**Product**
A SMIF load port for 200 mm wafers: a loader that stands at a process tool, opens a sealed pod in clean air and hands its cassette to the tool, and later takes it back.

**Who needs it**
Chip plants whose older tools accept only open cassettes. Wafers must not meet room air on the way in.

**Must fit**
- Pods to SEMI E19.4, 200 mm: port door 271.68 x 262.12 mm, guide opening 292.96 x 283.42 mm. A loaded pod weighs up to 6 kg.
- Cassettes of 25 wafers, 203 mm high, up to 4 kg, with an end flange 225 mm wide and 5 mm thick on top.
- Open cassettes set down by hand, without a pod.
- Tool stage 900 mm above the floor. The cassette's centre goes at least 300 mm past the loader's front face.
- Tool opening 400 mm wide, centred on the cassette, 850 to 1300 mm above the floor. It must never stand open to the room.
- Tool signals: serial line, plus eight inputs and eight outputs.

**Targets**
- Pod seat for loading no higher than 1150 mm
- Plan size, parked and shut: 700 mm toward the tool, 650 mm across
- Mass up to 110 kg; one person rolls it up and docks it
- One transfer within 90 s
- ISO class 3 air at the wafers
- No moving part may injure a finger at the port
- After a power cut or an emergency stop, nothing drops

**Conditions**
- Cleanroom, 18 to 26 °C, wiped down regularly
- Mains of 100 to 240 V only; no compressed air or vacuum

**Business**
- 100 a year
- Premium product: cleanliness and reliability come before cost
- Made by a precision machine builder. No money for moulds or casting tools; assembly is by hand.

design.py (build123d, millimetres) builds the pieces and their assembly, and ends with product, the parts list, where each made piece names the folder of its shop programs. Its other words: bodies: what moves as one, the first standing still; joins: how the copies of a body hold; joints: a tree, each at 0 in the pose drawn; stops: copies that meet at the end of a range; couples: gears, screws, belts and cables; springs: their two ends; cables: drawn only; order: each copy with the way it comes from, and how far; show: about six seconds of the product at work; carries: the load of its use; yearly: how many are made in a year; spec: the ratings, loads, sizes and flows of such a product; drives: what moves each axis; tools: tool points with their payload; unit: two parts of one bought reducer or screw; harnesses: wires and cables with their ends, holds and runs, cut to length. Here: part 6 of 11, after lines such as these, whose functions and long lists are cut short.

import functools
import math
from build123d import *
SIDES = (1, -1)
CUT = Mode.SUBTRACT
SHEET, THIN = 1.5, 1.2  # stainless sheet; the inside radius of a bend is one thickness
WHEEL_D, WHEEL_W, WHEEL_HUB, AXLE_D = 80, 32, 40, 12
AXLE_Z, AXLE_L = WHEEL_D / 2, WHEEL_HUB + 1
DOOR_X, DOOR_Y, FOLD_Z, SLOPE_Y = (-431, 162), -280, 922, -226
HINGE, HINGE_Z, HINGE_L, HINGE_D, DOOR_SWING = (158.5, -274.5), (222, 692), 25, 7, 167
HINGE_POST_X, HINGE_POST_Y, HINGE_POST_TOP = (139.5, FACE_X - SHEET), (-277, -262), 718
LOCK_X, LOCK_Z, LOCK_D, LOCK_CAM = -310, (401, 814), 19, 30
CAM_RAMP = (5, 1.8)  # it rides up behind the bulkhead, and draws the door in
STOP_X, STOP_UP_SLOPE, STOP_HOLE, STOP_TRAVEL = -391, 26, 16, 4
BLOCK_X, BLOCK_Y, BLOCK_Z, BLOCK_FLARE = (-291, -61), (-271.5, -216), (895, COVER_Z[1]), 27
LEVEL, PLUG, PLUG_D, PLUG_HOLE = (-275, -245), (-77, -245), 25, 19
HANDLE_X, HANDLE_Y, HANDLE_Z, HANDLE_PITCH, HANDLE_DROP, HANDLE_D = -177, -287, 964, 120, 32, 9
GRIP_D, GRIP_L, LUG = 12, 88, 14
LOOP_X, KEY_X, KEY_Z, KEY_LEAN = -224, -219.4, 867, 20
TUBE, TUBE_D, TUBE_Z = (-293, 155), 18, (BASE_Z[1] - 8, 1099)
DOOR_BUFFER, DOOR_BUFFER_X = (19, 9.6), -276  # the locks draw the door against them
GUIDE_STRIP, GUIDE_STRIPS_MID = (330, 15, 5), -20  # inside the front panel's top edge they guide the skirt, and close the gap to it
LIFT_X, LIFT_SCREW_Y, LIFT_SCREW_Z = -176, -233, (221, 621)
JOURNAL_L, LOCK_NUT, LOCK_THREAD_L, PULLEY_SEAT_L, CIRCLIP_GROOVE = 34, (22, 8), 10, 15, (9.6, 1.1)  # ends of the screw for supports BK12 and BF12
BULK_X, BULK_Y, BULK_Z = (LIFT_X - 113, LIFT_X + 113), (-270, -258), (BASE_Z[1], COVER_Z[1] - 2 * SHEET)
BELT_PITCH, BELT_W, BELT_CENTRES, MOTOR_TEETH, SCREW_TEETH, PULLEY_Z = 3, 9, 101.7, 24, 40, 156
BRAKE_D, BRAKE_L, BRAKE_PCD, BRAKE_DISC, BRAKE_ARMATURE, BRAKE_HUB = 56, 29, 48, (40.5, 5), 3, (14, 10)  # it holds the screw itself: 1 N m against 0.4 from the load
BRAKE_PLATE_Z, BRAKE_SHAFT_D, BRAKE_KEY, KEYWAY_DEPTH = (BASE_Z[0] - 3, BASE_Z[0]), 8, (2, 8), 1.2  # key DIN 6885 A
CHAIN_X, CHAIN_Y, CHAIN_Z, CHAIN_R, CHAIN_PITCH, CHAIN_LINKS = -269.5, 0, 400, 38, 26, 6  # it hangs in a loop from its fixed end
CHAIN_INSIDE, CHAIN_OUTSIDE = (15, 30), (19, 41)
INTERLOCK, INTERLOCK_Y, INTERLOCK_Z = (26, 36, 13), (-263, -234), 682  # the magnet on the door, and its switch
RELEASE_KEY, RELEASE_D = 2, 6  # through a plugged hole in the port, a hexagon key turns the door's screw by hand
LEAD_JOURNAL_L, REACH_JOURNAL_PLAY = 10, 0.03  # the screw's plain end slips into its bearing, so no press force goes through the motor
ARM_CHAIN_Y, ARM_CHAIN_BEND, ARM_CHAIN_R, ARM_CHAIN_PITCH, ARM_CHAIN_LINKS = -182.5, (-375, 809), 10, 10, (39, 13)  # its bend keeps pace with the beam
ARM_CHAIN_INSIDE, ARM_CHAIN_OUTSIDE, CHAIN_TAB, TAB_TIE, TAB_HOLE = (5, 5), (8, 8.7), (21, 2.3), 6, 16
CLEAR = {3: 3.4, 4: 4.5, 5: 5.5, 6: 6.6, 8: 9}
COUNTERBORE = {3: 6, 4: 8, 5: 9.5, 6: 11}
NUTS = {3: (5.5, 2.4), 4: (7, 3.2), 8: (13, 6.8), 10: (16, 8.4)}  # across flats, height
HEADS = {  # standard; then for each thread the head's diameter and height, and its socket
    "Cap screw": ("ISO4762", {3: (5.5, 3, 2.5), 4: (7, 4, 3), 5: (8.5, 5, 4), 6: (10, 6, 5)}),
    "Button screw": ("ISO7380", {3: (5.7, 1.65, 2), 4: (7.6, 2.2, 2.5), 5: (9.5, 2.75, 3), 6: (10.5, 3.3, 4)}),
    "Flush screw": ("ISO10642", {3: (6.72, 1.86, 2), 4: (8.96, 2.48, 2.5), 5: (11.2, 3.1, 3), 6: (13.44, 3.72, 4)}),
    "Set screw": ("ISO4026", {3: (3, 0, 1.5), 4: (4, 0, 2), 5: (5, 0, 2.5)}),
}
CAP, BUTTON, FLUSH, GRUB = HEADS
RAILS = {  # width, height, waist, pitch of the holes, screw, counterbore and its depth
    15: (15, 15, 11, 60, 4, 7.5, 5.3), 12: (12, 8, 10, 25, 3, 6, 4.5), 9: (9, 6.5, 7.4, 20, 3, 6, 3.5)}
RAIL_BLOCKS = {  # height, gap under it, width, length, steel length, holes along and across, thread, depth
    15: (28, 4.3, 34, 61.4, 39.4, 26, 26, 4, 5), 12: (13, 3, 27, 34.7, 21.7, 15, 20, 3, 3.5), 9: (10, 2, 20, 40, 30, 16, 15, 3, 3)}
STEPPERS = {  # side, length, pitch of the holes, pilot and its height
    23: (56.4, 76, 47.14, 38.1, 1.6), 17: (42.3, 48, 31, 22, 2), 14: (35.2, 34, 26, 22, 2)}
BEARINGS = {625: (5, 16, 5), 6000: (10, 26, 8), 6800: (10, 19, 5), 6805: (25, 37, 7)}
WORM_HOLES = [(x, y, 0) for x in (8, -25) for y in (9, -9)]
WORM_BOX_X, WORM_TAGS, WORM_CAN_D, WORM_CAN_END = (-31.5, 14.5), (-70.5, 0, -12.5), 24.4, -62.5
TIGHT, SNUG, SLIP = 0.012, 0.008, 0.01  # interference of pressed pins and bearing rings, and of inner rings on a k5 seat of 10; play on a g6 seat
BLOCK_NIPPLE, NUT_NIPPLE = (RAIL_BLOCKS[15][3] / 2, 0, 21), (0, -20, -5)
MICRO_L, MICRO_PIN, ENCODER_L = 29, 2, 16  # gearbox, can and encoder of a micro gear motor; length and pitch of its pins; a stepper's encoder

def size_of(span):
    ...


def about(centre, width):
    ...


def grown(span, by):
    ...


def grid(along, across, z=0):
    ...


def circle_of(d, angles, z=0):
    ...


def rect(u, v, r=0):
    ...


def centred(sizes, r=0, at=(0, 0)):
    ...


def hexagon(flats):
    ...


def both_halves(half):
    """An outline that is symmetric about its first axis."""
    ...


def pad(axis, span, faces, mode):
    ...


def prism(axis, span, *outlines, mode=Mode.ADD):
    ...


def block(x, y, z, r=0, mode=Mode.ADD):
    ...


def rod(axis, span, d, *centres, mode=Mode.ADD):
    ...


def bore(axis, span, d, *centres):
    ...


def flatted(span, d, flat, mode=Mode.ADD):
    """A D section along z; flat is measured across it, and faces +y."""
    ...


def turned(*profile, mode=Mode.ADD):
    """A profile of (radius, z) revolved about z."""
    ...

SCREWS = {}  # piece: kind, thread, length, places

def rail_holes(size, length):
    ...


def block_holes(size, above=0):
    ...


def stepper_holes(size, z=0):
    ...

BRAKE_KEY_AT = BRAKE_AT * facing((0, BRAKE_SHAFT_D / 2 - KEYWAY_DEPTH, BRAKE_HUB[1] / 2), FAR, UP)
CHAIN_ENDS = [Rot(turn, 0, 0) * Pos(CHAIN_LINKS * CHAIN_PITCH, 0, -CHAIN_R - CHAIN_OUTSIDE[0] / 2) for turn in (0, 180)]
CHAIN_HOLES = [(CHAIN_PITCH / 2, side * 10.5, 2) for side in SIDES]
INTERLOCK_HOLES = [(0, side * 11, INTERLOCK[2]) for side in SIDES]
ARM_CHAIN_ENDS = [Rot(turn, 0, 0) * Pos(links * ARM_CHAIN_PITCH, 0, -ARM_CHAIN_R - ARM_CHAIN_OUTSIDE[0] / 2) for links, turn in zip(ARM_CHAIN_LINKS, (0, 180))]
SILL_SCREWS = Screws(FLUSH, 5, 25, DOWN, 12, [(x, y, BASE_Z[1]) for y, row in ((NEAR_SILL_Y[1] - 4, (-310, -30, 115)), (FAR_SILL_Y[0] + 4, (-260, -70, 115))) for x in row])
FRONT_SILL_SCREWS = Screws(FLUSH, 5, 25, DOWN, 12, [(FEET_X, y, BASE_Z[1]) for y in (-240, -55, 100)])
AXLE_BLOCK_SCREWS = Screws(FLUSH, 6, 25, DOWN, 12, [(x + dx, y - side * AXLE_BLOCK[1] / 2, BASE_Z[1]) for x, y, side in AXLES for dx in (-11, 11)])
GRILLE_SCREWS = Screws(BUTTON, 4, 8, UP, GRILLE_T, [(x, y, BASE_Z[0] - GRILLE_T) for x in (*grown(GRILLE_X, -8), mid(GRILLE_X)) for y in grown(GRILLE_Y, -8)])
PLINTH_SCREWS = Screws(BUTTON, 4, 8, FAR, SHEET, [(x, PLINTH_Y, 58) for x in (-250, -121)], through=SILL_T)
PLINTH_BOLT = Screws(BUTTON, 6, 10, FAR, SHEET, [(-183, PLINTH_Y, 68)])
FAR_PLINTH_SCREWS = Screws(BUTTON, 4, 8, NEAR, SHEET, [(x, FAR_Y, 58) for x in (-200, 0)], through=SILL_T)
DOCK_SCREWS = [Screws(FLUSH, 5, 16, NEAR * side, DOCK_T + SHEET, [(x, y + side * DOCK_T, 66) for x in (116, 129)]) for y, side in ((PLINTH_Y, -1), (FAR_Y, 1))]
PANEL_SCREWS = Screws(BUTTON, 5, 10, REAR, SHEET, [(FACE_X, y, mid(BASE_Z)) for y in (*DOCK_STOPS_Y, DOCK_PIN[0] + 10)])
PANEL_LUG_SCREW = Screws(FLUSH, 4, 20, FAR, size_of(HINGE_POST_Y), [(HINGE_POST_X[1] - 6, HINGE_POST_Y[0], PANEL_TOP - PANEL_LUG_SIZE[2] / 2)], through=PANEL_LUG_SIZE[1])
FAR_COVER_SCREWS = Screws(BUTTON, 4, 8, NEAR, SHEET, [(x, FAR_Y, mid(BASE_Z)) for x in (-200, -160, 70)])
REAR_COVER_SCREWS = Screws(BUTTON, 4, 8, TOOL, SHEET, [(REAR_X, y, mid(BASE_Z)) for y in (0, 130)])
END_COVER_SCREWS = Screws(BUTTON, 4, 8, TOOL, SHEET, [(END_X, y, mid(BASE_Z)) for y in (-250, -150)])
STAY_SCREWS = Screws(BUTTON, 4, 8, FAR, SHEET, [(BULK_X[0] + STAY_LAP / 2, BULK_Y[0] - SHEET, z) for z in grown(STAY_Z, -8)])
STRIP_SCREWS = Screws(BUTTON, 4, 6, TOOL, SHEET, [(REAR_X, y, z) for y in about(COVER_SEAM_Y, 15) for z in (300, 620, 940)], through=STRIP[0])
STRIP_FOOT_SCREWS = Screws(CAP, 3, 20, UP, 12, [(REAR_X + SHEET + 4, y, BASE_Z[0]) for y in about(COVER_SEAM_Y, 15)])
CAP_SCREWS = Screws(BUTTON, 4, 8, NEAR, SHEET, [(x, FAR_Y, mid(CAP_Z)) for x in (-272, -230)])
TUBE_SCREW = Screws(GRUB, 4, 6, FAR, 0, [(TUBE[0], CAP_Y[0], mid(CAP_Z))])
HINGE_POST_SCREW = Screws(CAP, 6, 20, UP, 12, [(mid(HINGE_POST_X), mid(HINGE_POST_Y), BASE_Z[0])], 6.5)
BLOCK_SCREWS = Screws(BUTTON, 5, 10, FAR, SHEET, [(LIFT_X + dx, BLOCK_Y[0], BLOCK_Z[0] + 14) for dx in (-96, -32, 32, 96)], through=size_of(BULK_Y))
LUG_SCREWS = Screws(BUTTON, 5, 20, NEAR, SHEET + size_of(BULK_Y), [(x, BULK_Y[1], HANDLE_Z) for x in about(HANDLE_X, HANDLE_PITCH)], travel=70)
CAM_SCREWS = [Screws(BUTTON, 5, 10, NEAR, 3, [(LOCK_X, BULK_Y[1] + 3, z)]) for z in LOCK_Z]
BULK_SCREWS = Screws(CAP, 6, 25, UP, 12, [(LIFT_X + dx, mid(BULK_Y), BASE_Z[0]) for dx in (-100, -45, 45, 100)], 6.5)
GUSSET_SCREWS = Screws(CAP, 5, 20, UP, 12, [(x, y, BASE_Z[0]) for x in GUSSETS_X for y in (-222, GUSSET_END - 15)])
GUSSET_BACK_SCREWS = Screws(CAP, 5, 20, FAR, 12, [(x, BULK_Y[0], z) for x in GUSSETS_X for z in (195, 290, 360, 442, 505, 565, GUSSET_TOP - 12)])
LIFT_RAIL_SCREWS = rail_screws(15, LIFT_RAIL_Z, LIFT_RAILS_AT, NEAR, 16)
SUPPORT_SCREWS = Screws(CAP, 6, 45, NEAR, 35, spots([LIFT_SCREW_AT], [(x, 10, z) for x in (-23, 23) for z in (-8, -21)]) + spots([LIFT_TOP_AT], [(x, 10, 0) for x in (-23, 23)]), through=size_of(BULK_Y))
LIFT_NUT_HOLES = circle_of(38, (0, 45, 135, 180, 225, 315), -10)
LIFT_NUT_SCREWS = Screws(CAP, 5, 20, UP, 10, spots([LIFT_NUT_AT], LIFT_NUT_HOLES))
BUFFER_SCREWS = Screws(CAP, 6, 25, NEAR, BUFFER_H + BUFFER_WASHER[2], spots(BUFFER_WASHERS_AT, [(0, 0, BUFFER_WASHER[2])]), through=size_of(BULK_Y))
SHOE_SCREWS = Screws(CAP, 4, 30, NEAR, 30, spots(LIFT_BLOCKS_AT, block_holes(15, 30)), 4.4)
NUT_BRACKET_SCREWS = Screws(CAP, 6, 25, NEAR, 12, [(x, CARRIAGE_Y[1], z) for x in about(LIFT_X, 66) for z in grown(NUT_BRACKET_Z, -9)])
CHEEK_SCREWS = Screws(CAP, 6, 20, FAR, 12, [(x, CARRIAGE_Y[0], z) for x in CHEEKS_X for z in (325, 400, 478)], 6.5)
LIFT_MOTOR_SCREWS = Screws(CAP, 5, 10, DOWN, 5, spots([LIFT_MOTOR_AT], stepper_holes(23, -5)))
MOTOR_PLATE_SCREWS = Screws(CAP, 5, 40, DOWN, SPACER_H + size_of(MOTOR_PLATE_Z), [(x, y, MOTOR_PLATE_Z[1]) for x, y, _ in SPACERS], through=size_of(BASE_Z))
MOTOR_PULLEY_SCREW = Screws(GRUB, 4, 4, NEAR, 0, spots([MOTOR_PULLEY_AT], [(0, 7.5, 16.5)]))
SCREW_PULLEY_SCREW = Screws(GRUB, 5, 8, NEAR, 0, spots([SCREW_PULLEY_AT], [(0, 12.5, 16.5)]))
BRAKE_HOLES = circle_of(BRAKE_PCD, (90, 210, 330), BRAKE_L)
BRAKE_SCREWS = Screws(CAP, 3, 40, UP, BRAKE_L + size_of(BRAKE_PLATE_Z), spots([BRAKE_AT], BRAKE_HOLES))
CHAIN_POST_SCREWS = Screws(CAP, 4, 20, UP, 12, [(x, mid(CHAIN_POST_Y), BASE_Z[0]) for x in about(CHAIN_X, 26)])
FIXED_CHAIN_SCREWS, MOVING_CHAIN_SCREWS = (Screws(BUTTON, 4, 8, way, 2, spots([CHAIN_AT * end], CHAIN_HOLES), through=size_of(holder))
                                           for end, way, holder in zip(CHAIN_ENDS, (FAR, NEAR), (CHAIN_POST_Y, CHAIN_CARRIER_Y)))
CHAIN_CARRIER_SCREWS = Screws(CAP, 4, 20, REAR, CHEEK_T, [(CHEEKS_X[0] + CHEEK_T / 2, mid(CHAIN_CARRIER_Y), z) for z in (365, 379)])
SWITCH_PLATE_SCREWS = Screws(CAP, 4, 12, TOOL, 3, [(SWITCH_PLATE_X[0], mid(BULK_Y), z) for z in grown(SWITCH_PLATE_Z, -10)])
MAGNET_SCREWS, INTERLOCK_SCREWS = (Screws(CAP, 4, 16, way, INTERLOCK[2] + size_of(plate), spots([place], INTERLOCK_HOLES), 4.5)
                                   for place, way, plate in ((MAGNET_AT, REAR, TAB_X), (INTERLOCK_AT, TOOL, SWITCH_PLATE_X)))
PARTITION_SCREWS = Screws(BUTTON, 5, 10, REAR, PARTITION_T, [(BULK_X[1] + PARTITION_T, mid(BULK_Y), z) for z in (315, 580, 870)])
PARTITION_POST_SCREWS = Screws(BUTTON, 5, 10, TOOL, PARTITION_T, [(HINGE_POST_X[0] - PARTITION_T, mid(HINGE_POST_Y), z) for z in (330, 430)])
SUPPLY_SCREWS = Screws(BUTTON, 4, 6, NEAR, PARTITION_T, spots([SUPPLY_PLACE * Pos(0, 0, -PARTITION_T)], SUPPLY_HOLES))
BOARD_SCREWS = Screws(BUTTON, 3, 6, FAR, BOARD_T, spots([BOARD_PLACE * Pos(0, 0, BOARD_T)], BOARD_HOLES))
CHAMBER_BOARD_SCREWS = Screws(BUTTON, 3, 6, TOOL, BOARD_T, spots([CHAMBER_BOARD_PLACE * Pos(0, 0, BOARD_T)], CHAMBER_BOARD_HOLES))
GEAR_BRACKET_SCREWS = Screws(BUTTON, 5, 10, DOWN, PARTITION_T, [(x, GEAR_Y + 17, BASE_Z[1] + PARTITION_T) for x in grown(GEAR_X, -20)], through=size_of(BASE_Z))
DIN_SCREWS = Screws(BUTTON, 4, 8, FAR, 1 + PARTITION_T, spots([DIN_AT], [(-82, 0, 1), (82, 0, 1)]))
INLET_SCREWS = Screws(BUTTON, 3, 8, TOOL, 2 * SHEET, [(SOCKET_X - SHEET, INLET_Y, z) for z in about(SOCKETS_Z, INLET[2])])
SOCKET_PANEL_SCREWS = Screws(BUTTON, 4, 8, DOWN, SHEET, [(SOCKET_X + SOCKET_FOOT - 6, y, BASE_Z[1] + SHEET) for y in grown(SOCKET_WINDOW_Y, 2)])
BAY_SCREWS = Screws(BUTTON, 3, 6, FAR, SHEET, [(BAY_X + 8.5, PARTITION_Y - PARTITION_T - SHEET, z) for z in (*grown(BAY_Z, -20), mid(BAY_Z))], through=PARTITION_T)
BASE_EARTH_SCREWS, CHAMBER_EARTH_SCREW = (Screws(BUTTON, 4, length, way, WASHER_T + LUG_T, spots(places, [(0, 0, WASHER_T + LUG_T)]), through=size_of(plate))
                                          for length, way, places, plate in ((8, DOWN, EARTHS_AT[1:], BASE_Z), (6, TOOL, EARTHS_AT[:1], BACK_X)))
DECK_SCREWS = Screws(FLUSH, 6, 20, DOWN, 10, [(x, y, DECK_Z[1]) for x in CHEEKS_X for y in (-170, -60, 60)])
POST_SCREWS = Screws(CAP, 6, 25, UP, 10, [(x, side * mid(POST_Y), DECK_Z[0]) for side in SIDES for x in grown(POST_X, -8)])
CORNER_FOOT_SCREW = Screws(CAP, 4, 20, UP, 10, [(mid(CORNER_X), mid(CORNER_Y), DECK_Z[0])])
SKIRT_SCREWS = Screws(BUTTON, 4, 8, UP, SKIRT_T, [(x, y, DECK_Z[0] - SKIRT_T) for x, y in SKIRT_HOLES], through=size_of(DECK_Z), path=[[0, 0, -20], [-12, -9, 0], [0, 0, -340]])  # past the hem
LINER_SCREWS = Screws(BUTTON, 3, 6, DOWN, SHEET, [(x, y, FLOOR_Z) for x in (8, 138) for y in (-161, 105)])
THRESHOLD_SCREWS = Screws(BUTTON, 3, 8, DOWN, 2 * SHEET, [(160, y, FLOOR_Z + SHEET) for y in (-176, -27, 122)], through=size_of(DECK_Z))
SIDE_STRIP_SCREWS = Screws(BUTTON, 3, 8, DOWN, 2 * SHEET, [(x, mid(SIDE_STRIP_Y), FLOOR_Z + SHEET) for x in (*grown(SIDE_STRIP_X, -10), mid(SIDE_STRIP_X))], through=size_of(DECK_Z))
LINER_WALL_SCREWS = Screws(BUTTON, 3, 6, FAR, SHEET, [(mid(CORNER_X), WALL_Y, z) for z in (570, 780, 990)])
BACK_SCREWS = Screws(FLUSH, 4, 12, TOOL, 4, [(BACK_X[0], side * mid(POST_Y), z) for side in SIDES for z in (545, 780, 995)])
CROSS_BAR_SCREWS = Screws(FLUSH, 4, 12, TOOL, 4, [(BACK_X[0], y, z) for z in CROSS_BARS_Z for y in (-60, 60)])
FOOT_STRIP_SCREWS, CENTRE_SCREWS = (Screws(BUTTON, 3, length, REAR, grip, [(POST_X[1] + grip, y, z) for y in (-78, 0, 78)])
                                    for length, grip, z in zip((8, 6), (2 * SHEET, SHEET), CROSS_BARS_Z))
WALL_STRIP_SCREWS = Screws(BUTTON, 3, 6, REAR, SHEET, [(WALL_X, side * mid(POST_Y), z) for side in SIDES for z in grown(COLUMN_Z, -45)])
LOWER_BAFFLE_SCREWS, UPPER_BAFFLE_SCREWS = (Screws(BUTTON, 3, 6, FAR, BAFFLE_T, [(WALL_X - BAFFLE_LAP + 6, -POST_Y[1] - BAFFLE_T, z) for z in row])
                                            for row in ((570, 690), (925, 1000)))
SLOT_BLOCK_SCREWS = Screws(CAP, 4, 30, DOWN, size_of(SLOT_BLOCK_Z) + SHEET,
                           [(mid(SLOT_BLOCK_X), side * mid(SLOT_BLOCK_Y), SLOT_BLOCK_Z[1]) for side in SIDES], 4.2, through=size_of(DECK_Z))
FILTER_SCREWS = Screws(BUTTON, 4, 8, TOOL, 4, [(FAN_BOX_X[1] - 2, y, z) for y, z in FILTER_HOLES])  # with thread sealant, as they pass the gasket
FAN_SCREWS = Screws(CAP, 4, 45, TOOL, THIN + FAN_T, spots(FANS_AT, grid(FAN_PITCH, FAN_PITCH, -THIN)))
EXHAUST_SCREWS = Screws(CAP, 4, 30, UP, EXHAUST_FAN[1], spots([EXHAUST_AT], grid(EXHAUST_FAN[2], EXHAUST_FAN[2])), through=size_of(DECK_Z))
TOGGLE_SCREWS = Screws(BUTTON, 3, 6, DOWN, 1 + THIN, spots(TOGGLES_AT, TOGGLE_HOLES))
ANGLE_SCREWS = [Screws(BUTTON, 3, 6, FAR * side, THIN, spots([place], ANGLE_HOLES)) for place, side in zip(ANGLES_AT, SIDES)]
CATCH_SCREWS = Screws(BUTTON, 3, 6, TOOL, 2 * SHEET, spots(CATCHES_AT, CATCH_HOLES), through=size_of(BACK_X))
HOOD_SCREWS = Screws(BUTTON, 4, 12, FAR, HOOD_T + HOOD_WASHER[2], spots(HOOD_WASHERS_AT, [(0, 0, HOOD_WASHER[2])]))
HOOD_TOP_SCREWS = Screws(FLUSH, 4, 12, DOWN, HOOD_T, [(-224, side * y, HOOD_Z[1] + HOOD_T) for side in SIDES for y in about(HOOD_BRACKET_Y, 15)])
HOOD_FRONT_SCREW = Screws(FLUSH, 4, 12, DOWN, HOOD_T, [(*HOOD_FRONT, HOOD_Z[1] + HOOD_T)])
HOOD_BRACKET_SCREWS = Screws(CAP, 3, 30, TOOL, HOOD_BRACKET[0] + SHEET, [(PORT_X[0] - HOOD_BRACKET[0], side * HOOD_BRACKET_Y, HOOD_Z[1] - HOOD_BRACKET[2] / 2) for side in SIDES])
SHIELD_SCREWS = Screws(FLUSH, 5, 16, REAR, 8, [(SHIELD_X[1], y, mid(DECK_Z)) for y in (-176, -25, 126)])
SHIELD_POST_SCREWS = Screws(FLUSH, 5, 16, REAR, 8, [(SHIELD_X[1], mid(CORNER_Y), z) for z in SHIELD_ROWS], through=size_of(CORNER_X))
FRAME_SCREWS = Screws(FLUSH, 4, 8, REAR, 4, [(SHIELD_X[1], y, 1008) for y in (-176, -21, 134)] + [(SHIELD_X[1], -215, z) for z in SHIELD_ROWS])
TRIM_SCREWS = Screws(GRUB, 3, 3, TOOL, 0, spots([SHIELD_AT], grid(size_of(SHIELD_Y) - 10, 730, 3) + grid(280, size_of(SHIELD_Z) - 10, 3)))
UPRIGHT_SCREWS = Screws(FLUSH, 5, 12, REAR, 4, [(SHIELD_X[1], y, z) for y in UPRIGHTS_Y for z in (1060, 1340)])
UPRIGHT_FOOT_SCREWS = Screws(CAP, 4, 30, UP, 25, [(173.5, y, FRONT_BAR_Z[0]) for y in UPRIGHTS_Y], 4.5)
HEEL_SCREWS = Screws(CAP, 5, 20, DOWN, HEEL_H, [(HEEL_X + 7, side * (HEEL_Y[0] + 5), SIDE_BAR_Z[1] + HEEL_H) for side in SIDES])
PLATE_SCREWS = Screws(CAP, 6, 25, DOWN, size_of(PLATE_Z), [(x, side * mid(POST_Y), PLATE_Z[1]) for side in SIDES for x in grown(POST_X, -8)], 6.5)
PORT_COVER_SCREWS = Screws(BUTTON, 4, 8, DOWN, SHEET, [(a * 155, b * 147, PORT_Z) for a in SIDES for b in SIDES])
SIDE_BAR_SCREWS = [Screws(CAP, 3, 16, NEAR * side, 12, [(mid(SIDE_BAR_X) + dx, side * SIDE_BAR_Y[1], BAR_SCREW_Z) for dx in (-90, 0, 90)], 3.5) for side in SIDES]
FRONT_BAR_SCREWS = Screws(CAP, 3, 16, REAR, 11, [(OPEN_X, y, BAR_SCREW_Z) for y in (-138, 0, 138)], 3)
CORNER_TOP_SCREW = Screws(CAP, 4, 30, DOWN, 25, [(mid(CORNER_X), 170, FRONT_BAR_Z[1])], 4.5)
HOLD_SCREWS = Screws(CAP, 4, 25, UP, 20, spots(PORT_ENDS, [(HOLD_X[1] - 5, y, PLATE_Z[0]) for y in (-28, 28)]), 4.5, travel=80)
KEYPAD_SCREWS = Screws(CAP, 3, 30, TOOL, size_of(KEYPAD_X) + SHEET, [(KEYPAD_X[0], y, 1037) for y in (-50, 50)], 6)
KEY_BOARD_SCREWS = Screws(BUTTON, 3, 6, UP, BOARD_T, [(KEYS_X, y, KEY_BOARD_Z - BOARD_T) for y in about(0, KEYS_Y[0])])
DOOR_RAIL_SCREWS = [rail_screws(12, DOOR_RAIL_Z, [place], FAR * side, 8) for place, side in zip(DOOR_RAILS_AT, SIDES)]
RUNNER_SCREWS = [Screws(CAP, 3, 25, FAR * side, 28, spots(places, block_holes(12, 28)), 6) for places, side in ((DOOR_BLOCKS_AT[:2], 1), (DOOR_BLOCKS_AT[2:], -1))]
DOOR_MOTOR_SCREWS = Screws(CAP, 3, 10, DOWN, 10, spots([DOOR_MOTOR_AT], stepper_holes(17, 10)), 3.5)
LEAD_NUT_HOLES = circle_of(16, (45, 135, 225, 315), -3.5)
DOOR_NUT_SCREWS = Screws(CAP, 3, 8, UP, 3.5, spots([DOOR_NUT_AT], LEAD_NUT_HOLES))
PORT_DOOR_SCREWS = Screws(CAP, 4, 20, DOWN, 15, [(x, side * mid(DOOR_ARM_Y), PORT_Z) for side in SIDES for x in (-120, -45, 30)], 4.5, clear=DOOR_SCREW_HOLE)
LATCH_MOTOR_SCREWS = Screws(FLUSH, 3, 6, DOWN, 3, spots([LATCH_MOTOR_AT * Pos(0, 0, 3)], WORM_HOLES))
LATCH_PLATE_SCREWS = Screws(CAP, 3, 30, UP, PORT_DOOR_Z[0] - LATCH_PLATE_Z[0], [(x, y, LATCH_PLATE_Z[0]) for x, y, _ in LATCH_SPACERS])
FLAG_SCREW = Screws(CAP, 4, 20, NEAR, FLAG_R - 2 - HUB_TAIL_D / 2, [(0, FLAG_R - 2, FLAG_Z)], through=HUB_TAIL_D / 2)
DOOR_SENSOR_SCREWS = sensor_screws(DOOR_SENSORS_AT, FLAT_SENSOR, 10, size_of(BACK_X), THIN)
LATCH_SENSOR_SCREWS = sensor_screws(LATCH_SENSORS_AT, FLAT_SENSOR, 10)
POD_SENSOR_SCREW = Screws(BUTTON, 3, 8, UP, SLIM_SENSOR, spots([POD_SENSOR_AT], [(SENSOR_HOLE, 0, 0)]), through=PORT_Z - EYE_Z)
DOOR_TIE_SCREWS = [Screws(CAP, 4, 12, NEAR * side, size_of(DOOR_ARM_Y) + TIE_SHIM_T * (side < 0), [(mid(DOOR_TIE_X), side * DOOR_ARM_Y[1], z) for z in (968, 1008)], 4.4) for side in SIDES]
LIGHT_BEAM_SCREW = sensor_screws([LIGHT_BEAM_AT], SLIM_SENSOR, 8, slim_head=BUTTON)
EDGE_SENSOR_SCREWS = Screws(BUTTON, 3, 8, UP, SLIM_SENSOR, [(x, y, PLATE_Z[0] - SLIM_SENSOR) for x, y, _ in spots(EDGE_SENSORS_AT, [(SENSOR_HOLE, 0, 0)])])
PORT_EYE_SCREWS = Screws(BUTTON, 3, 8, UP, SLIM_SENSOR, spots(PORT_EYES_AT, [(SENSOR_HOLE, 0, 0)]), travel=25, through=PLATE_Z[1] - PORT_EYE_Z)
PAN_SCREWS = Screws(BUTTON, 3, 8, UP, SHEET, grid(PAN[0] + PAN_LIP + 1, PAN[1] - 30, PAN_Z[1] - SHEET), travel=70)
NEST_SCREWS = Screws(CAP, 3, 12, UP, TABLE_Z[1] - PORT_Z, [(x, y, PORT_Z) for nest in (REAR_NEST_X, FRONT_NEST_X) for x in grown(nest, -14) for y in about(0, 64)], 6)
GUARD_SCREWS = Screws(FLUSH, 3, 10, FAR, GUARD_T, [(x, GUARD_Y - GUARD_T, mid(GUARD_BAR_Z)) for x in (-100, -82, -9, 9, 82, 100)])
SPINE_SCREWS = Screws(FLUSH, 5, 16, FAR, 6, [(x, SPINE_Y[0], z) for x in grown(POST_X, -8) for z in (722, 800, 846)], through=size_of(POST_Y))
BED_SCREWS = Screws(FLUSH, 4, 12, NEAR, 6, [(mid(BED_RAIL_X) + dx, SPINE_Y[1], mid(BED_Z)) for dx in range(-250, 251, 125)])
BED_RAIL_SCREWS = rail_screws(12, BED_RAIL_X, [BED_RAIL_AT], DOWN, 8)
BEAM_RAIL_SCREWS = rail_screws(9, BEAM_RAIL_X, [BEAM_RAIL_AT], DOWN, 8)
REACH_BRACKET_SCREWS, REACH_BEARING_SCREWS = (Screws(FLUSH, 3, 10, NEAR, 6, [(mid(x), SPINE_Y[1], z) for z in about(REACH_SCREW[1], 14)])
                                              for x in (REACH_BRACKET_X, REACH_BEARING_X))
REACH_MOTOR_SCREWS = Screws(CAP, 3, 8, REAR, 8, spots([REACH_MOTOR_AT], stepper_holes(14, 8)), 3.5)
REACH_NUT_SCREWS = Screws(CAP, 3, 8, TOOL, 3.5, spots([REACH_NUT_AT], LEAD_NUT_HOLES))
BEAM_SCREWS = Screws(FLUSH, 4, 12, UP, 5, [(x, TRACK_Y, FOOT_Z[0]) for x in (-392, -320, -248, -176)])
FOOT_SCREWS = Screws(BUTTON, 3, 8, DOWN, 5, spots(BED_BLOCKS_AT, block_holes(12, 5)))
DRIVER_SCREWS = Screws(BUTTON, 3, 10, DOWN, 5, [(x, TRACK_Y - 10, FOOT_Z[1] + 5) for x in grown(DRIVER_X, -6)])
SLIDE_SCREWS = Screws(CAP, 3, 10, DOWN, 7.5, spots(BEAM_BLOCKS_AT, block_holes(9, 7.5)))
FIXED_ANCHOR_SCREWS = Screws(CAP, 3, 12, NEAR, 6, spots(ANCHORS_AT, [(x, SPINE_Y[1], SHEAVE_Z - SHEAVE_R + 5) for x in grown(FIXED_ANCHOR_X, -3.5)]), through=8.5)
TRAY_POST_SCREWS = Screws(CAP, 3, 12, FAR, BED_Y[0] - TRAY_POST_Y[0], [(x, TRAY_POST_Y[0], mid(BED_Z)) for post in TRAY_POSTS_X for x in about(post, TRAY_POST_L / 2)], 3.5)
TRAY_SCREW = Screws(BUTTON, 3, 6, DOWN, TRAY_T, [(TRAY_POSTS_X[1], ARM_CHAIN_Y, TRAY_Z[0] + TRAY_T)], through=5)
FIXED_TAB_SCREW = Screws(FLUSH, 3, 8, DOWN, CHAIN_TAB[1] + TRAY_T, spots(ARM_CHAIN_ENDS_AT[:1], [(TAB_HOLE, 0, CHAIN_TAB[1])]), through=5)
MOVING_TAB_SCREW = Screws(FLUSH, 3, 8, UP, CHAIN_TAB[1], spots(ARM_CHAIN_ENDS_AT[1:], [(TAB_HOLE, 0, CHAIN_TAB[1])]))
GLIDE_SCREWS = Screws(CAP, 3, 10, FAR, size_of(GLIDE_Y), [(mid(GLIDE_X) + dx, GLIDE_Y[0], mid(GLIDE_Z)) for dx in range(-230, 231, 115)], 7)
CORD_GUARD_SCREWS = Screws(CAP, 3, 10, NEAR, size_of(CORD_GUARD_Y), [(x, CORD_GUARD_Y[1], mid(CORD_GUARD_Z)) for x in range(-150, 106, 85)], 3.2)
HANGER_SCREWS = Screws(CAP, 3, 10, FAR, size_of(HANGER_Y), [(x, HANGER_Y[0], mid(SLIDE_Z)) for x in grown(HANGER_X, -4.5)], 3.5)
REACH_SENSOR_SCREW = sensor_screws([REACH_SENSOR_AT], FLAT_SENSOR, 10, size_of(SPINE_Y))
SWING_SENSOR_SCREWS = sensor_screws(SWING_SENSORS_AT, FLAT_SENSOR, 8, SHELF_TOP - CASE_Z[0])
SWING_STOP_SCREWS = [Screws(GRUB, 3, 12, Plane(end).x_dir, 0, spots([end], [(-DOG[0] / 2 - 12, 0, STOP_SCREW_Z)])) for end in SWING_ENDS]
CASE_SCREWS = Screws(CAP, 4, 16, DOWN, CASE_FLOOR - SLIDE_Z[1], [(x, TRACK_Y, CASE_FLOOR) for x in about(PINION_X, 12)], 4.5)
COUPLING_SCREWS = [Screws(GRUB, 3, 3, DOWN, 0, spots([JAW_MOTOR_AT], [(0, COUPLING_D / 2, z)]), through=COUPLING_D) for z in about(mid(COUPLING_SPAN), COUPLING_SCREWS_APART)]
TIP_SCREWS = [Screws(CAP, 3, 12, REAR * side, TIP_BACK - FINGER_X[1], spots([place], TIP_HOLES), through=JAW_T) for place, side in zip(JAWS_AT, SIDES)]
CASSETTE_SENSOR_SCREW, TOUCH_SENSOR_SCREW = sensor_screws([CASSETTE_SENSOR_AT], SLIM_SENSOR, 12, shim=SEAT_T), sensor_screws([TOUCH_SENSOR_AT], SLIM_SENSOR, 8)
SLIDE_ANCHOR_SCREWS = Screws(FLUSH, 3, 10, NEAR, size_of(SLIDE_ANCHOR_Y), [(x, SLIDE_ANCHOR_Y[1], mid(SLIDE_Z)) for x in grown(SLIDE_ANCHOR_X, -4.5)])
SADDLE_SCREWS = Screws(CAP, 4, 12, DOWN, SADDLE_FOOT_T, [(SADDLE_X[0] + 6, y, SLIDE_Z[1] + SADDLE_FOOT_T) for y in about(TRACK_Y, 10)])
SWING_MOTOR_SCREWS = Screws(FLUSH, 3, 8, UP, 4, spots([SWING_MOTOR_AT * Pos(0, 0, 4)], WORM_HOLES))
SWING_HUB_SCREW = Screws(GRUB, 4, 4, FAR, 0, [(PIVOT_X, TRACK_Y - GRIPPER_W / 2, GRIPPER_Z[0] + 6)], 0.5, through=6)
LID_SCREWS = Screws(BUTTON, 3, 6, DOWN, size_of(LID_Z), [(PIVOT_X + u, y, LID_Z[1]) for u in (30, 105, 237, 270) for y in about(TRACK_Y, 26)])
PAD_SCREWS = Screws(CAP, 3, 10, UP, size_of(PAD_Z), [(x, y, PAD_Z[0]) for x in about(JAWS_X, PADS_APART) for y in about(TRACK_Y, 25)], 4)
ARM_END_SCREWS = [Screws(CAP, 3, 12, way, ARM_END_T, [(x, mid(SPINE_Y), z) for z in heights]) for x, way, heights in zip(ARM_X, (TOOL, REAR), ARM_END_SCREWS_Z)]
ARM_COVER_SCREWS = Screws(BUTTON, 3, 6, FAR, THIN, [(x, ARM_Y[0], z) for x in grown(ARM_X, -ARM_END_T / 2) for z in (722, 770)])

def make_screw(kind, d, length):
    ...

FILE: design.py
def screws(piece):
    kind, d, length, places = SCREWS[piece]
    return [place * make_screw(kind, d, length) for place in places]


@functools.cache
def make_nut(d, thin=False):
    with BuildPart() as nut:
        prism("z", (0, d / 2 if thin else NUTS[d][1]), hexagon(NUTS[d][0]))
        bore("z", (0, NUTS[d][1]), d)
    return nut.part


@functools.cache
def ring(inside, outside, z):
    with BuildPart() as sleeve:
        rod("z", z, outside)
        if inside:
            bore("z", z, inside)
    return sleeve.part


def make_inner_ring(number):
    d, outside, wide = BEARINGS[number]
    return ring(d, round(d + 0.32 * (outside - d), 1), (0, wide))


def make_outer_ring(number):
    d, outside, wide = BEARINGS[number]
    return ring(round(d + 0.32 * (outside - d), 1) + 0.4, outside, (0, wide))


def rail_section(size, play=0):
    width, high, waist = RAILS[size][:3]
    w, n = width / 2 + play, waist / 2 + play
    half = [(w, 0), (w, 0.45 * high), (n, 0.58 * high), (n, 0.68 * high), (w, 0.8 * high), (w, high + play)]
    return half + [(-y, z) for y, z in reversed(half)]


@functools.cache
def make_rail(size, length):
    d, head, sink = RAILS[size][4:]
    with BuildPart() as rail:
        prism("x", about(0, length), rail_section(size))
        with Locations(*rail_holes(size, length)):
            CounterBoreHole(d / 2 + 0.25, head / 2, sink)
    return rail.part


@functools.cache
def make_rail_block(size):
    high, gap, width, length, steel, _, _, d, deep = RAIL_BLOCKS[size]
    with BuildPart() as carriage:
        block(about(0, steel), about(0, width), (gap, high))
        block(about(0, length), about(0, width - 0.6), (gap, high - 0.6))
        prism("x", about(0, length), rail_section(size, 0.1), mode=CUT)
        bore("z", (high - deep, high), d, *block_holes(size))
    return carriage.part


def make_wheel():
    r, tread, hub = WHEEL_D / 2, WHEEL_W / 2, WHEEL_HUB / 2
    with BuildPart() as wheel:
        turned(*both_halves([(AXLE_D / 2 + 0.1, hub), (11, hub), (13, tread), (r, tread - 1, 6)]))
    return wheel.part


def make_axle_bolt():
    with BuildPart() as bolt:
        rod("z", (-18, 0), 10)
        rod("z", (0, AXLE_L), AXLE_D)
        prism("z", (AXLE_L, AXLE_L + 6), hexagon(19))
    return bolt.part


def make_levelling_foot():
    with BuildPart() as foot:
        turned((0, 0), (20, 0), (20, 5), (9, 12), (0, 12))
    return foot.part


def make_foot_stud():
    with BuildPart() as spindle:
        prism("z", (12, 19), hexagon(14))
        rod("z", (19, 69), 10)
    return spindle.part


def make_stop_bolt():
    with BuildPart() as bolt:
        prism("z", (0, 5.3), hexagon(13))
        rod("z", (-25, 0), 8)
    return bolt.part


def make_hinge_pin():
    with BuildPart() as half:
        rod("z", (-HINGE_L, 0), HINGE_D)
        block((HINGE_POST_X[1] - HINGE[0], 0), (-1.5, 1.5), (-HINGE_L, 0))
        rod("z", (0, 15), 4)
    return half.part


def make_hinge_socket():
    with BuildPart() as half:
        rod("z", (0, HINGE_L), HINGE_D)
        block((-1.5, 1.5), (DOOR_Y + SHEET - HINGE[1], 0), (0, HINGE_L))
        bore("z", (0, 16), 4.1)
    return half.part


def make_lock_housing():
    with BuildPart() as housing:
        turned((5, -18), (LOCK_D / 2, -18), (LOCK_D / 2, 0), (12, 0), (12, 1), (10, 3.5), (7.5, 3.5), (7.5, -6), (5, -6))
    return housing.part


def make_lock_nut():
    with BuildPart() as nut:
        prism("z", (-SHEET - 5, -SHEET), hexagon(24))
        bore("z", (-SHEET - 5, -SHEET), LOCK_D)
    return nut.part


def make_lock_insert():
    back = DOOR_Y - BULK_Y[1]
    with BuildPart() as insert:
        turned((0, back), (7, back), (7, -18.1), (4.95, -18.1), (4.95, -6), (7.4, -6), (7.4, -4), (0, -4))
        prism("z", (-4, 2.5), centred((7, 7), 1))
        prism("z", (back - 2.8, back), centred((7, 7), 1))  # drives the cam
        bore("z", (back - 2.8, back + 9), 5)
    return insert.part


def make_lock_cam():
    back = DOOR_Y - BULK_Y[1]
    with BuildPart() as cam:
        block((-9, LOCK_CAM), (-9, 9), (back - 3, back), 6)
        prism("x", (10, LOCK_CAM), *[[(side * 9, back), (side * (9 - CAM_RAMP[0]), back), (side * 9, back - CAM_RAMP[1])] for side in SIDES], mode=CUT)
        prism("z", (back - 3, back), centred((7.1, 7.1), 1), mode=CUT)
    return cam.part


def make_stop_body():
    with BuildPart() as body:
        turned((0, -28), (STOP_HOLE / 2 - 0.5, -28), (STOP_HOLE / 2 - 0.5, -12), (STOP_HOLE / 2, -12), (STOP_HOLE / 2, 0),
               (11.5, 0), (11.5, 9.5), (10, 9.5), (10, 13.5), (5, 13.5), (5, -6), (0, -6))
    return body.part


def make_stop_head():
    low = 13.5 + STOP_TRAVEL
    with BuildPart() as head:
        turned((0, -1), (4.95, -1), (4.95, low), (10.5, low), (10.5, 13.5), (12, 13.5), (12, low + 2.5, 1.5), (6, low + 3.5), (5.5, low + 2.7), (0, low + 2.7))
    return head.part


def make_handle_lug():
    out, r = BLOCK_Y[0] - HANDLE_Y, LUG / 2
    with BuildPart() as lug:
        prism("x", (-r, r), [(-r, 0), (r, 0), (r, out + r, r), (-r, out + r, r)])
        block(about(0, HANDLE_D + 0.2), (-r, HANDLE_D / 2), about(out, LUG), mode=CUT)
        bore("x", (-r, r), 3, (0, out))
        bore("z", (0, 7.5), 5)
    return lug.part


def make_handle_bail():
    half = HANDLE_PITCH / 2
    with BuildPart() as bail:
        with BuildLine(Plane.XZ):
            FilletPolyline((-half, 0), (-half, -HANDLE_DROP), (half, -HANDLE_DROP), (half, 0), radius=10)
        with BuildSketch(Plane.XY):
            with Locations((-half, 0)):
                Circle(HANDLE_D / 2)
        sweep()
        for x in (-half, half):
            rod("x", about(x, HANDLE_D - 1), HANDLE_D - 1)
        bore("x", about(0, 2 * HANDLE_PITCH), 3.1)
    return bail.part


def make_key_loop():
    """It hangs on the bail, whose axis is x, and passes through the key's bow."""
    top, low, r = HANDLE_D / 2, KEY_Z + 10.3 - (HANDLE_Z - HANDLE_DROP), HANDLE_D / 2 + 1
    with BuildPart() as loop:
        for out, mode in ((1.2, Mode.ADD), (0, CUT)):
            prism("x", (-2.5, 2.5), rect(about(0, 2 * (r + out)), (low - out, top + out), r + out), mode=mode)
    return loop.part


def make_key():
    with BuildPart() as key:
        with BuildSketch(Plane.XZ):
            Ellipse(19, 13)
            with BuildSketch(mode=CUT):
                Ellipse(16, 10)
                Rectangle(40, 20, align=(Align.CENTER, Align.MAX), mode=CUT)
        extrude(amount=2, both=True)
        turned((0, -42), (6, -42), (6, -34), (3.5, -9), (0, -9))
        prism("z", (-42, -34), centred((7.2, 7.2)), mode=CUT)
    return key.part


def make_level():
    with BuildPart() as level:
        turned((0, 0), (12, 0), (12, 2), (11.3, 2.5), (12, 3), (12, 6), (11, 7), (9.5, 7), (9.5, 6.5), (0, 6.5))
    return level.part


def make_tube_plug():
    r, head = TUBE_D / 2 - SHEET, TUBE_D / 2
    with BuildPart() as cap:
        turned((0, -11), (r - 0.5, -11), (r + 0.05, -10), (r + 0.05, 0), (head, 0), (head, 5, 0.9), (0, 5))
    return cap.part


def make_hole_plug():
    """Four barbed legs snap under the sheet."""
    r, head, catch = PLUG_HOLE / 2, PLUG_D / 2, -SHEET - 0.1
    with BuildPart() as cap:
        turned((r - 1.1, 0), (r - 1.1, -7), (r - 0.5, -7), (r + 0.4, catch - 0.6), (r + 0.4, catch), (r - 0.1, catch), (r - 0.1, 0))
        for sizes in ((PLUG_D, 6), (6, PLUG_D)):
            prism("z", (-7, 0), centred(sizes), mode=CUT)
        turned((0, 0), (head, 0), (head, 1.5, 0.9), (0, 1.5))
    return cap.part


def make_release_plug():
    r, head = RELEASE_D / 2, RELEASE_D / 2 + 2.5
    with BuildPart() as cap:
        turned((0, -6), (r - 0.5, -6), (r + 0.05, -5), (r + 0.05, 0), (head, 0), (head, 3, 0.9), (0, 3))
    return cap.part


def standoff(flats, length, d, stud_length):
    with BuildPart() as pillar:
        prism("z", (0, length), hexagon(flats))
        rod("z", (-stud_length, 0), d)
        bore("z", (length - 2 * d, length), d)
    return pillar.part


def make_lift_screw():
    length, threaded, tip = size_of(LIFT_SCREW_Z), JOURNAL_L + LOCK_THREAD_L, 5 + SNUG / 2
    end, (root, wide), groove = threaded + PULLEY_SEAT_L, CIRCLIP_GROOVE, length + 8
    tail, r, key = BRAKE_PLATE_Z[0] - BRAKE_HUB[1] - 1 - LIFT_SCREW_Z[0], BRAKE_SHAFT_D / 2, BRAKE_KEY_AT.position.Z - LIFT_SCREW_Z[0]
    with BuildPart() as screw:
        turned((0, tail), (r, tail), (r, -end), (5, -end), (5, -threaded), (6, -threaded), (6, 0), (8, 0), (8, length - 1.5), (6.5, length), (tip, length),
               (tip, groove), (root / 2, groove), (root / 2, groove + wide), (tip, groove + wide), (tip, groove + 2.5), (tip - 0.5, groove + 3), (0, groove + 3))
        block((-5, 5), (4.5, 5), (-end, -threaded), mode=CUT)
        prism("y", (-r, KEYWAY_DEPTH - r), centred(BRAKE_KEY, BRAKE_KEY[0] / 2, (0, key)), mode=CUT)
    return screw.part


def make_brake_key():
    wide, long = BRAKE_KEY
    with BuildPart() as key:
        prism("z", (0, wide), centred((long, wide), wide / 2))
        chamfer(key.edges().filter_by(Plane.XY), 0.2)
    return key.part


def make_brake():
    coil = BRAKE_DISC[1] + BRAKE_ARMATURE + 0.15
    with BuildPart() as body:
        rod("z", (coil, BRAKE_L), BRAKE_D)
        chamfer(body.edges().group_by(Axis.Z)[-1], 0.5)
        rod("z", (0, coil), 5.5, *BRAKE_HOLES)
        bore("z", (0, BRAKE_L), BRAKE_HUB[0] + 1)
        bore("z", (0, BRAKE_L), 3.2, *BRAKE_HOLES)
    return body.part


def make_brake_armature():
    z = (BRAKE_DISC[1], BRAKE_DISC[1] + BRAKE_ARMATURE)
    with BuildPart() as armature:  # springs press it on the disc, and the coil draws it off
        rod("z", z, BRAKE_D - 1)
        bore("z", z, BRAKE_HUB[0] + 1)
        bore("z", z, 5.9, *BRAKE_HOLES)
    return armature.part


def make_brake_rotor():
    with BuildPart() as rotor:
        for d, high in (BRAKE_DISC, BRAKE_HUB):
            rod("z", (0, high), d)
        bore("z", (0, BRAKE_HUB[1]), BRAKE_SHAFT_D)
        block(about(0, BRAKE_KEY[0]), (0, BRAKE_SHAFT_D / 2 + 1), (0, BRAKE_HUB[1]), mode=CUT)
    return rotor.part


def make_bearing_lock_nut():
    d, high = LOCK_NUT
    with BuildPart() as nut:
        turned((6, 0), (d / 2, 0), (d / 2, high - 1), (d / 2 - 2, high - 1), (d / 2 - 2, high), (6, high))
        with PolarLocations(d / 2, 4):
            Box(4, 4, 2 * high, mode=CUT)
    return nut.part


def make_circlip():
    r = CIRCLIP_GROOVE[0] / 2
    with BuildPart() as clip:
        rod("z", (0, 1), 2 * r + 3, (0, 0.4))
        block((-4.2, 4.2), (-r - 3, -3), (0, 1), 1)
        bore("z", (0, 1), 2 * r)
        block((-1.2, 1.2), (-r - 3, 0), (0, 1), mode=CUT)
        bore("z", (0, 1), 1.5, (-2.7, -6), (2.7, -6))
    return clip.part


def make_grease_nipple(d):
    """DIN 71412 A at M6; the rail blocks take a smaller one of the same form."""
    k = d / 6
    with BuildPart() as nipple:
        turned(*[(k * r, k * z) for r, z in ((1, -5.5), (3, -5.5), (3, 3), (2.4, 5), (2.4, 6), (3.25, 7.5), (3.25, 8.5), (2, 10.5), (1, 10.5))])
        prism("z", (0, 3 * k), hexagon(d + 1))
        bore("z", (0, 3 * k), 2 * k)
    return nipple.part


def make_lift_block():
    with BuildPart() as carriage:
        add(make_rail_block(15))
        bore("x", (BLOCK_NIPPLE[0] - 5, BLOCK_NIPPLE[0]), 4, BLOCK_NIPPLE[1:])
    return carriage.part


@functools.cache
def make_dowel(d, length):
    r, lead = (d + TIGHT) / 2, d / 10  # m6
    with BuildPart() as pin:
        turned((0, 0), (r - lead, 0), (r, lead), (r, length - lead), (r - lead, length), (0, length))
    return pin.part


def make_guide_strip():
    with BuildPart() as strip:
        prism("z", (0, GUIDE_STRIP[2]), centred(GUIDE_STRIP))
        chamfer(strip.edges().filter_by(Axis.X).group_by(Axis.Z)[-1], 1)
    return strip.part

def make_door_buffer():
    d, high = DOOR_BUFFER
    with BuildPart() as buffer:
        turned((0, 0), (d / 2, 0), (0.39 * d, high, 3), (0, high))
    return buffer.part


def make_lift_nut():
    with BuildPart() as nut:
        rod("z", (-10, 0), 48)
        block((-24, 24), (-20, 20), (-10, 0), mode=Mode.INTERSECT)
        rod("z", (0, 40), 28)
        bore("z", (-10, 40), 16)
        bore("z", (-10, 0), CLEAR[5], *LIFT_NUT_HOLES)
        bore("y", (NUT_NIPPLE[1], NUT_NIPPLE[1] + 7.5), 6, (0, NUT_NIPPLE[2]))
        bore("y", (NUT_NIPPLE[1], 0), 3, (0, NUT_NIPPLE[2]))
    return nut.part


def screw_support(z, rows, seat):
    block((-30, 30), (-25, 10), z)
    block((-17.5, 17.5), (-25, 18), z)
    bore("y", (-25, 10), CLEAR[6], *[(x, row) for x in (-23, 23) for row in rows])
    bore("z", grown(z, 5), seat)


def make_fixed_support():
    with BuildPart() as housing:
        block((-16.5, 16.5), (-16.5, 16.5), (-32, -27))
        screw_support((-27, -2), (-8, -21), 19.9)
    return housing.part


def make_free_support():
    with BuildPart() as housing:
        screw_support((-10, 10), (0,), BEARINGS[6000][1])
    return housing.part


def pitch_radius(teeth):
    return teeth * BELT_PITCH / (2 * math.pi)


def make_pulley(teeth, hub, shaft, screw):
    r = pitch_radius(teeth) - 0.38
    with BuildPart() as pulley:
        turned((shaft / 2, 0), (r + 2, 0), (r + 2, 1.2), (r, 1.2), (r, 11.5), (r + 2, 11.5), (r + 2, 12.7), (hub / 2, 12.7), (hub / 2, 20.2), (shaft / 2, 20.2))
        bore("z", (1.2, 11.5), 1.8, *circle_of(2 * r - 0.7, [360 * k / teeth for k in range(teeth)]))
        bore("y", (0, hub), screw, (0, 16.5))
    return pulley.part


def make_belt():
    """Its back, round the screw's pulley at the origin and the motor's on +y."""
    def loop(out):
        big, small = (pitch_radius(teeth) + out for teeth in (SCREW_TEETH, MOTOR_TEETH))
        sin = (big - small) / BELT_CENTRES
        cos = math.sqrt(1 - sin * sin)
        a, b = (big * cos, big * sin), (small * cos, BELT_CENTRES + small * sin)
        return Face(Wire([Edge.make_line(a, b), Edge.make_three_point_arc(b, (0, BELT_CENTRES + small), (-b[0], b[1])),
                          Edge.make_line((-b[0], b[1]), (-a[0], a[1])), Edge.make_three_point_arc((-a[0], a[1]), (0, -big), a)]))
    with BuildPart() as belt:
        pad("z", about(6.35, BELT_W), [loop(0.8)], Mode.ADD)
        pad("z", about(6.35, BELT_W), [loop(-0.38)], CUT)
    return belt.part


def make_stepper(size, flanged=False):
    """The stack lies between two end shields; the encoder is under a cap behind them."""
    side, length, pitch, pilot, boss = STEPPERS[size]
    cap = 18 if flanged else 15
    with BuildPart() as case:
        block(about(0, side), about(0, side), (-length, 0))
        chamfer(case.edges().filter_by(Axis.Z), 3.5)
        corners = [[(x, y), (x - math.copysign(6, x), y), (x, y - math.copysign(6, y))] for x, y, _ in grid(side, side)]
        prism("z", (14 - length, -7), *corners, mode=CUT)
        rod("z", (0, boss), pilot)
        bore("z", (-10, boss), 8.1)
        turned((0, -length), (cap, -length), (cap, -length - ENCODER_L, 2), (0, -length - ENCODER_L))
        if flanged:
            prism("z", (-length, -5), *[centred((16, 16), 4, corner) for corner in grid(pitch + 6.4, pitch + 6.4)], mode=CUT)
        bore("z", (-5, 0), 5.1 if flanged else 3, *stepper_holes(size))
    return case.part


def chain_loop(runs, r, sizes, mode=Mode.ADD):
    """Two runs along +x, the first below, and their bend round the origin."""
    (lower, upper), (inner, outer) = runs, about(r, sizes[0])
    prism("y", about(0, sizes[1]), [(lower, -inner), (-inner, -inner, inner), (-inner, inner, inner), (upper, inner),
                                    (upper, outer), (-outer, outer, outer), (-outer, -outer, outer), (lower, -outer)], mode=mode)


def chain_links(links, pitch, r, inside, outside):
    runs, far = [count * pitch for count in links], r + outside[0]
    chain_loop(runs, r, outside)
    chain_loop(runs, r, inside, CUT)
    for count, side in zip(links, SIDES):  # open between the cross bars
        prism("z", (-side * far, 0), *[centred((pitch / 2, inside[1]), at=(pitch * (k + 0.5), 0)) for k in range(count)], mode=CUT)


@functools.cache
def make_drag_chain_end():
    with BuildPart() as bracket:
        block((0, CHAIN_PITCH), about(0, CHAIN_OUTSIDE[1]), (0, CHAIN_OUTSIDE[0]))
        block((0, CHAIN_PITCH), about(0, CHAIN_INSIDE[1]), (2, CHAIN_OUTSIDE[0]), mode=CUT)
        bore("z", (0, 2), CLEAR[4], *CHAIN_HOLES)
    return bracket.part


def make_drag_chain():
    fixed_end = CHAIN_ENDS[0] * make_drag_chain_end()
    with BuildPart() as chain:
        chain_links((CHAIN_LINKS, CHAIN_LINKS), CHAIN_PITCH, CHAIN_R, CHAIN_INSIDE, CHAIN_OUTSIDE)
        add(fixed_end)
    return chain.part


@functools.cache
def make_arm_chain_end():
    (long, thick), (high, wide) = CHAIN_TAB, ARM_CHAIN_OUTSIDE
    with BuildPart() as bracket:
        block((0, 4), about(0, wide), (0, high))
        block((0, 4), about(0, ARM_CHAIN_INSIDE[1]), (0, high), mode=CUT)
        block((0, long), about(0, wide), (0, thick))
        block(about(TAB_TIE, 3), about(0, wide), (0, 1.1), mode=CUT)  # for a cable tie
        with Locations((TAB_HOLE, 0, thick)):
            CounterSinkHole(CLEAR[3] / 2, HEADS[FLUSH][1][3][0] / 2, counter_sink_angle=90)
    return bracket.part


def make_arm_chain():
    fixed_end = ARM_CHAIN_ENDS[0] * make_arm_chain_end()
    with BuildPart() as chain:
        chain_links(ARM_CHAIN_LINKS, ARM_CHAIN_PITCH, ARM_CHAIN_R, ARM_CHAIN_INSIDE, ARM_CHAIN_OUTSIDE)
        add(fixed_end)
    return chain.part


def make_inductive_sensor():
    with BuildPart() as barrel:
        turned((0, 0), (4, 0), (4, -35), (3.3, -35), (3.3, -40), (4, -40), (4, -50), (2.8, -50), (2.8, -44), (0, -44))
    return barrel.part


def make_interlock_half():
    with BuildPart() as case:
        prism("z", (0, INTERLOCK[2]), centred(INTERLOCK, 2))
        with Locations(*INTERLOCK_HOLES):
            CounterBoreHole(CLEAR[4] / 2, COUNTERBORE[4] / 2, 4.5)
    return case.part


def make_lift_motor_shaft():
    with BuildPart() as shaft:
        rod("z", (-10, 4), 8)
        flatted((4, 21), 8, 7.5)
    return shaft.part


def make_lead_screw(length, play=0, socket=0):
    r, shoulder = (BEARINGS[625][0] - play) / 2, length - LEAD_JOURNAL_L
    with BuildPart() as screw:  # the journal is turned below the thread's root, so the nut runs on over it; its chamfer finds the bearing
        rod("z", (-10, shoulder), 8)
        turned((0, shoulder), (r, shoulder), (r, length - 1), (r - 1, length), (0, length))
        if socket:
            prism("z", (length - 3, length), hexagon(socket), mode=CUT)
    return screw.part


def make_lead_nut():
    with BuildPart() as nut:
        turned((4, -3.5), (11, -3.5), (11, 0), (5.1, 0), (5.1, 11.5), (4, 11.5))
        bore("z", (-3.5, 0), 3.5, *LEAD_NUT_HOLES)
    return nut.part


def make_worm_gearbox():
    with BuildPart() as case:
        block(WORM_BOX_X, (-16, 16), (-25, 0), 3)
        rod("z", (0, 0.8), 10)
        bore("z", (-25, 0.8), 6.1)
        bore("z", (-5, 0), 3, *WORM_HOLES)
    return case.part


def make_worm_motor():
    with BuildPart() as can:
        rod("x", (WORM_CAN_END, WORM_BOX_X[0]), WORM_CAN_D, (0, -12.5))
        fillet(can.faces().sort_by(Axis.X)[0].edges(), 1.5)
        rod("x", (-64.9, WORM_CAN_END), 9.8, (0, -12.5))
    return can.part


def make_worm_motor_tags():
    with BuildPart() as tags:
        prism("x", (WORM_TAGS[0], WORM_CAN_END), *[centred((0.5, 2.8), at=(side * 8.05, -12.5)) for side in SIDES])
        bore("y", (-9, 9), 1.2, (-66.5, -12.5))
    return tags.part


def make_worm_shaft():
    with BuildPart() as shaft:
        turned((0, -25), (2.6, -25), (3, -24.6), (3, 13.6), (2.6, 14), (0, 14))
        block((-3, 3), (2.5, 3), (3, 14), mode=CUT)
    return shaft.part
